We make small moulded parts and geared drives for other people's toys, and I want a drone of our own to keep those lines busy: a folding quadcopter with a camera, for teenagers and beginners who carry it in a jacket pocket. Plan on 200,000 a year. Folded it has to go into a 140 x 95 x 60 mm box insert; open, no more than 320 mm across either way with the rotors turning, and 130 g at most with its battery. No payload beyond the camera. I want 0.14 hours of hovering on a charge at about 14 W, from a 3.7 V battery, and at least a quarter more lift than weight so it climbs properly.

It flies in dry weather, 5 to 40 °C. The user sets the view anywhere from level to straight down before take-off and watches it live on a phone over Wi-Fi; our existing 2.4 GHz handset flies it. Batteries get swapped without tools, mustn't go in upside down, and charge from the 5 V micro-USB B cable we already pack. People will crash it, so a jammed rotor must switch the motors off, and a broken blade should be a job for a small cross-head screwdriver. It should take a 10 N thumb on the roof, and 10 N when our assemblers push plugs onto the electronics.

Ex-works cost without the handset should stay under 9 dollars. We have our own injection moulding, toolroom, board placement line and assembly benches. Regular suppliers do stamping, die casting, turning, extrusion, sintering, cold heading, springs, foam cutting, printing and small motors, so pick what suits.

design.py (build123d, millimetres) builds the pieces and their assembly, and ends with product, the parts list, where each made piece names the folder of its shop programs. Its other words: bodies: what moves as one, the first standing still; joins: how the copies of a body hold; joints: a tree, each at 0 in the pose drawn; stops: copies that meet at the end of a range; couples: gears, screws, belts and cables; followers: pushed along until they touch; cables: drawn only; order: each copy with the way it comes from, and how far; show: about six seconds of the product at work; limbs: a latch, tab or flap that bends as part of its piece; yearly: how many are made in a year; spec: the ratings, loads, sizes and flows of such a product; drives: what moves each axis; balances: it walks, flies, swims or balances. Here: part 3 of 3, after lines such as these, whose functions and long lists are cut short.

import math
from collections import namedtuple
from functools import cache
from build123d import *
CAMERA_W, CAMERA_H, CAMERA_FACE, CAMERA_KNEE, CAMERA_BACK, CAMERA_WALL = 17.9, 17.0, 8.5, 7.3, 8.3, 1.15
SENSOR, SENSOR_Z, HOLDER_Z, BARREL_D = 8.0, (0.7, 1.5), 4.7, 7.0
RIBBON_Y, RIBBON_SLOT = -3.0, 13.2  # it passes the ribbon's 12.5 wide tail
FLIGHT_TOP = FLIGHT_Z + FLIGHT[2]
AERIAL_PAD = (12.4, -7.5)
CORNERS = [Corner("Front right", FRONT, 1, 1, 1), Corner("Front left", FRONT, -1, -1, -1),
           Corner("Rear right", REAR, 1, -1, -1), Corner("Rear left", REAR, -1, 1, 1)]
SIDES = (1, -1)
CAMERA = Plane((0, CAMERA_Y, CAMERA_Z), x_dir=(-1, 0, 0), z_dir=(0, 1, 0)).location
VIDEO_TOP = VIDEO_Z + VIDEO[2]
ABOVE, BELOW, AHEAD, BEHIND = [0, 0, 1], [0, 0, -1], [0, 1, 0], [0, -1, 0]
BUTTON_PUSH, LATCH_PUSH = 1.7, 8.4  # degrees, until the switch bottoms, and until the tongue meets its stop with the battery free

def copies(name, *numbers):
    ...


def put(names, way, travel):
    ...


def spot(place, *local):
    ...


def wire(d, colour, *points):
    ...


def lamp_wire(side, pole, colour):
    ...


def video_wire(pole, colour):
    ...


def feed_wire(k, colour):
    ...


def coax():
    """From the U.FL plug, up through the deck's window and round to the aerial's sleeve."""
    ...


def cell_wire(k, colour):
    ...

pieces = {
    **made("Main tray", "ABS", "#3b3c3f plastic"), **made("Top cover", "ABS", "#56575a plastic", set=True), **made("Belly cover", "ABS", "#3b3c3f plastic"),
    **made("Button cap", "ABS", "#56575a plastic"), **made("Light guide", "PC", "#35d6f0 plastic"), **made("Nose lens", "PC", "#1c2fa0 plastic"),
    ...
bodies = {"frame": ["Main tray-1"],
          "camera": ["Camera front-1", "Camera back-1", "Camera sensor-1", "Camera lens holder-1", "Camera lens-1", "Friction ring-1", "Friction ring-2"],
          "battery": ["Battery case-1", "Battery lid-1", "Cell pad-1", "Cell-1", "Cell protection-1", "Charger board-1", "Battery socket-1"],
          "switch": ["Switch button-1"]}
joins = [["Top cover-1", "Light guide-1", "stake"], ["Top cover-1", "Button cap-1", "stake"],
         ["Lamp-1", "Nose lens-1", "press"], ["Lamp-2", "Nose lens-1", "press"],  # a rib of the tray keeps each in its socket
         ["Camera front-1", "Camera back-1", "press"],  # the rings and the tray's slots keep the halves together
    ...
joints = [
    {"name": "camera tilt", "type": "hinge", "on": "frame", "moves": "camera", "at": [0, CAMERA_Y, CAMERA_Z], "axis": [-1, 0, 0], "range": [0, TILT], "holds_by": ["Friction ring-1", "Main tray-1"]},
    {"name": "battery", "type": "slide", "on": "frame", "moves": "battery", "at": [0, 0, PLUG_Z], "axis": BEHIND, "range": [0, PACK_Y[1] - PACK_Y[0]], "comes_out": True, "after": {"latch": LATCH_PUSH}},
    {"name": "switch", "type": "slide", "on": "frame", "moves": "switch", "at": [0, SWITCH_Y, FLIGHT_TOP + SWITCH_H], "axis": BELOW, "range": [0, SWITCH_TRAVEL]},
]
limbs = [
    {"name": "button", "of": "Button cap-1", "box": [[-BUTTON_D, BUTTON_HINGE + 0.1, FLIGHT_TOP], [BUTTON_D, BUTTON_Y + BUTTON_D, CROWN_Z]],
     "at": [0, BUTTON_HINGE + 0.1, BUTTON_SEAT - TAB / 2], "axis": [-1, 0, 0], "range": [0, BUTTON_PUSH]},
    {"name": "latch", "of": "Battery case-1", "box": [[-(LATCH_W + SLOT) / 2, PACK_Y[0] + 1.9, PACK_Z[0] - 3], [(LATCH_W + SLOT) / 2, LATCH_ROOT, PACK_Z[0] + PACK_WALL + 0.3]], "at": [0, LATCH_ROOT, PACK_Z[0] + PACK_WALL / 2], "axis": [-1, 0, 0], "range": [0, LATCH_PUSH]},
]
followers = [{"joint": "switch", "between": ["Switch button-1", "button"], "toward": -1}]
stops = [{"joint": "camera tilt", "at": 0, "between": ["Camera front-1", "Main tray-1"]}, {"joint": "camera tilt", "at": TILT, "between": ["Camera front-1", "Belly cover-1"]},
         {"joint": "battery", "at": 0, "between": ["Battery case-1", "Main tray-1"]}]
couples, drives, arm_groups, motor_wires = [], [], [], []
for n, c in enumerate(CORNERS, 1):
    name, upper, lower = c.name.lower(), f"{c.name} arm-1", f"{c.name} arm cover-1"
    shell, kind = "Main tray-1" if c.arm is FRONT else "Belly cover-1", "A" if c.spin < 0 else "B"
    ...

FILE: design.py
order = [
    *arm_groups,
    {"group": "camera", "steps": [{"put": ["Camera front-1"]}, put(["Camera sensor-1", "Camera lens holder-1", "Camera lens-1"], BEHIND, 11), put("Camera back-1", BEHIND, 5),
                                  put("Friction ring-1", [1, 0, 0], 5), put("Friction ring-2", [-1, 0, 0], 5)]},
    {"group": "flight board", "steps": [{"put": ["Flight board-1"]}, put(["Switch body-1", "Switch button-1"], ABOVE, 5),
                                        put(["Video socket-1", *copies("Motor socket", 1, 2, 3, 4), *copies("Lamp socket", 1, 2)], ABOVE, 5), put("Barometer gasket-1", ABOVE, 5), put("Barometer foam-1", ABOVE, 5)]},
    {"group": "video board", "steps": [{"put": ["Video board-1"]}, put(["Video socket-2", "Aerial socket-1"], ABOVE, 5), put("Video plug-2", ABOVE, 5)]},
    {"group": "contact board", "steps": [{"put": ["Contact board-1"]}, put("Battery header-1", BEHIND, 5)]},
    # The supply leads are soldered to both boards on the bench, and the two go in together
    {"group": "boards", "steps": [{"put": ["@contact board"]}, put("@flight board", ABOVE, 5)]},
    {"group": "charger board", "steps": [{"put": ["Charger board-1"]}, put("Battery socket-1", AHEAD, 5)]},
    {"group": "battery", "steps": [{"put": ["Battery case-1"]}, put("Cell pad-1", ABOVE, 13), put(["Cell-1", "Cell protection-1"], ABOVE, 13), put("@charger board", ABOVE, 13), put("Battery lid-1", ABOVE, 5)]},
    {"group": "lamps", "steps": [{"put": ["Nose lens-1"]}, put(copies("Lamp", 1, 2), BEHIND, 8)]},
    {"group": "top cover", "steps": [{"put": ["Top cover-1"]}, put(["Light guide-1", "Button cap-1"], BELOW, 20)]},
    # The ribbon is locked in its socket on the bench, and video board and camera go in together
    {"group": "tray", "steps": [{"put": ["Main tray-1"]}, put(["@video board", "@camera"], BELOW, 20), put(copies("Board screw", 5, 6), BELOW, 8),
                                put(["Aerial plug-1", "Aerial-1"], ABOVE, 16)]},
    # The rear arms stand on their posts before the tray comes down; their plugs pass its risers ahead of the fences
    {"put": ["Belly cover-1"]},
    put("@rear right arm", ABOVE, 16), put("@rear left arm", ABOVE, 16), put("@tray", ABOVE, 22), put(copies("Body screw", 6, 7, 8, 9), BELOW, 16),
    put("@boards", ABOVE, 16), put(copies("Board screw", 1, 2, 3, 4), ABOVE, 12),
    put("@front right arm", ABOVE, 14), put("@front left arm", ABOVE, 14), put("@lamps", ABOVE, 8),
    put(["Video plug-1", *copies("Motor plug", 1, 2, 3, 4), *copies("Lamp plug", 1, 2)], ABOVE, 8),
    put("@top cover", ABOVE, 16), put(copies("Body screw", 1, 2, 3, 4, 5), BELOW, 42),
    put("@battery", BEHIND, 72),
]


def all_rotors(angle):
    return {f"{c.name.lower()} rotor": angle for c in CORNERS}


folded = {joint["name"]: joint["range"][1] for joint in joints if joint["name"].endswith("fold")}
stowed = {k: v for joint in joints if joint["name"] in folded for k, v in joint["after"].items() if k not in folded}
show = [
    {"move": stowed, "seconds": 0.5},
    {"move": {k: v for k, v in folded.items() if "rear" in k}, "seconds": 0.6},
    {"move": {k: v for k, v in folded.items() if "front" in k}, "seconds": 0.7},
    {"move": {k: 0 for k in folded if "front" in k}, "seconds": 0.7},
    {"move": {k: 0 for k in folded if "rear" in k}, "seconds": 0.6},
    {"move": {k: 0 for k in stowed}, "seconds": 0.4},
    {"move": {"button": BUTTON_PUSH}, "light": True, "seconds": 0.3},
    {"move": {"button": 0, **all_rotors(1080), "camera tilt": 70}, "seconds": 1.5, "steady": True},
    {"move": {**all_rotors(2160), "camera tilt": 0}, "seconds": 1.2, "steady": True},
]

product = {
    "name": "Folding camera quadcopter",
    "yearly": 200000,
    "balances": True,
    "pieces": pieces,
    "bodies": bodies,
    "joins": joins,
    "joints": joints,
    "stops": stops,
    "limbs": limbs,
    "followers": followers,
    "couples": couples,
    "drives": drives,
    # Rails
    #   VBAT, 3.7 V, 6.6 A at full thrust and 8.5 A at most: cell (16 A), protection, charger board, socket and header (three pins a pole, 9 A), contact board, two 22 AWG leads, flight board.
    #   +3V0, 0.1 A: the flight board's regulator, which the button turns on and the controller holds on; controller, inertial sensor, barometer, radio and dots.
    #   VSW, 3.7 V, 0.4 A: VBAT behind a switch that follows +3V0; lamps, dots and a step-up converter.
    #   +4V0, 0.3 A: from that converter, as long as the cell gives 2.5 V, to the video board, whose regulators make 3.3, 2.8 and 1.2 V.
    #   VBUS, 5 V, 0.3 A: micro-USB port of the battery module, to its charger.
    # Loads and inputs
    #   Motors, 1.15 A each in a hover and 1.53 A at full thrust: MOSFETs Q1 to Q4 with 2 A flyback diodes, 2 A plugs J1 to J4, two 28 AWG wires through each arm. No brakes or encoders.
    #   Stall: the controller reads a shunt under each MOSFET, holds that motor to 2 A by its pulse width, and cuts all four if one stays there for half a second.
    #   Lamps: plugs J5 and J6. Video board: three wires from J7. Camera: ribbon to the video board. Aerials: a wire and a sleeve dipole.
    #   Stop: the button makes the controller drop its rail, and the gates' pull-downs cut all four motors.
    "cables": [
        *motor_wires,
        *(lamp_wire(side, pole, colour) for side in SIDES for pole, colour in ((1, "red"), (-1, "black"))),
        *(video_wire(pole, colour) for pole, colour in ((-1, "red"), (0, "black"), (1, "yellow"))),
        *(make(k, colour) for make in (feed_wire, cell_wire) for k, colour in enumerate(("red", "black"))),
        # The camera's 24-way ribbon, with a loop for the tilt, drawn as one strand of its thickness
        wire(0.3, "orange", ("camera", spot(CAMERA, 0, RIBBON_Y, SENSOR_Z[0]), BEHIND), ("camera", spot(CAMERA, 0, RIBBON_Y, -CAMERA_BACK), BEHIND),
             ("frame", (0, 54.2, 24.5), ABOVE), ("frame", (0, 51, 28.2), BEHIND), ("frame", (0, 47.8, 26.2), BELOW), ("frame", (0, 49.8, 24.2), AHEAD), ("frame", (0, 52, 22), BELOW),
             ("frame", (0, 49.8, VIDEO_TOP + 1), BEHIND)),
        wire(0.8, "grey", ("frame", (*AERIAL_PAD, FLIGHT_TOP), ABOVE), ("frame", (14.5, AERIAL_PAD[1] + 4, 39.5), AHEAD), ("frame", (15.2, 20, 39.5), AHEAD)),
        coax(),
    ],
    "order": order,
    "show": show,
    "spec": {"grams": 100, "volts": 3.7, "watts": 14, "run_hours": 0.14,
             # Full thrust on each rotor, a thumb on the roof, and the push that seats a plug
             "loads": [*({"on": f"Hub-{n}", "newtons": 0.4, "way": ABOVE} for n in (1, 2, 3, 4)), {"on": "Top cover-1", "newtons": 10, "way": BELOW}, {"on": "Lamp socket-1", "newtons": 10, "way": BELOW}]},
}
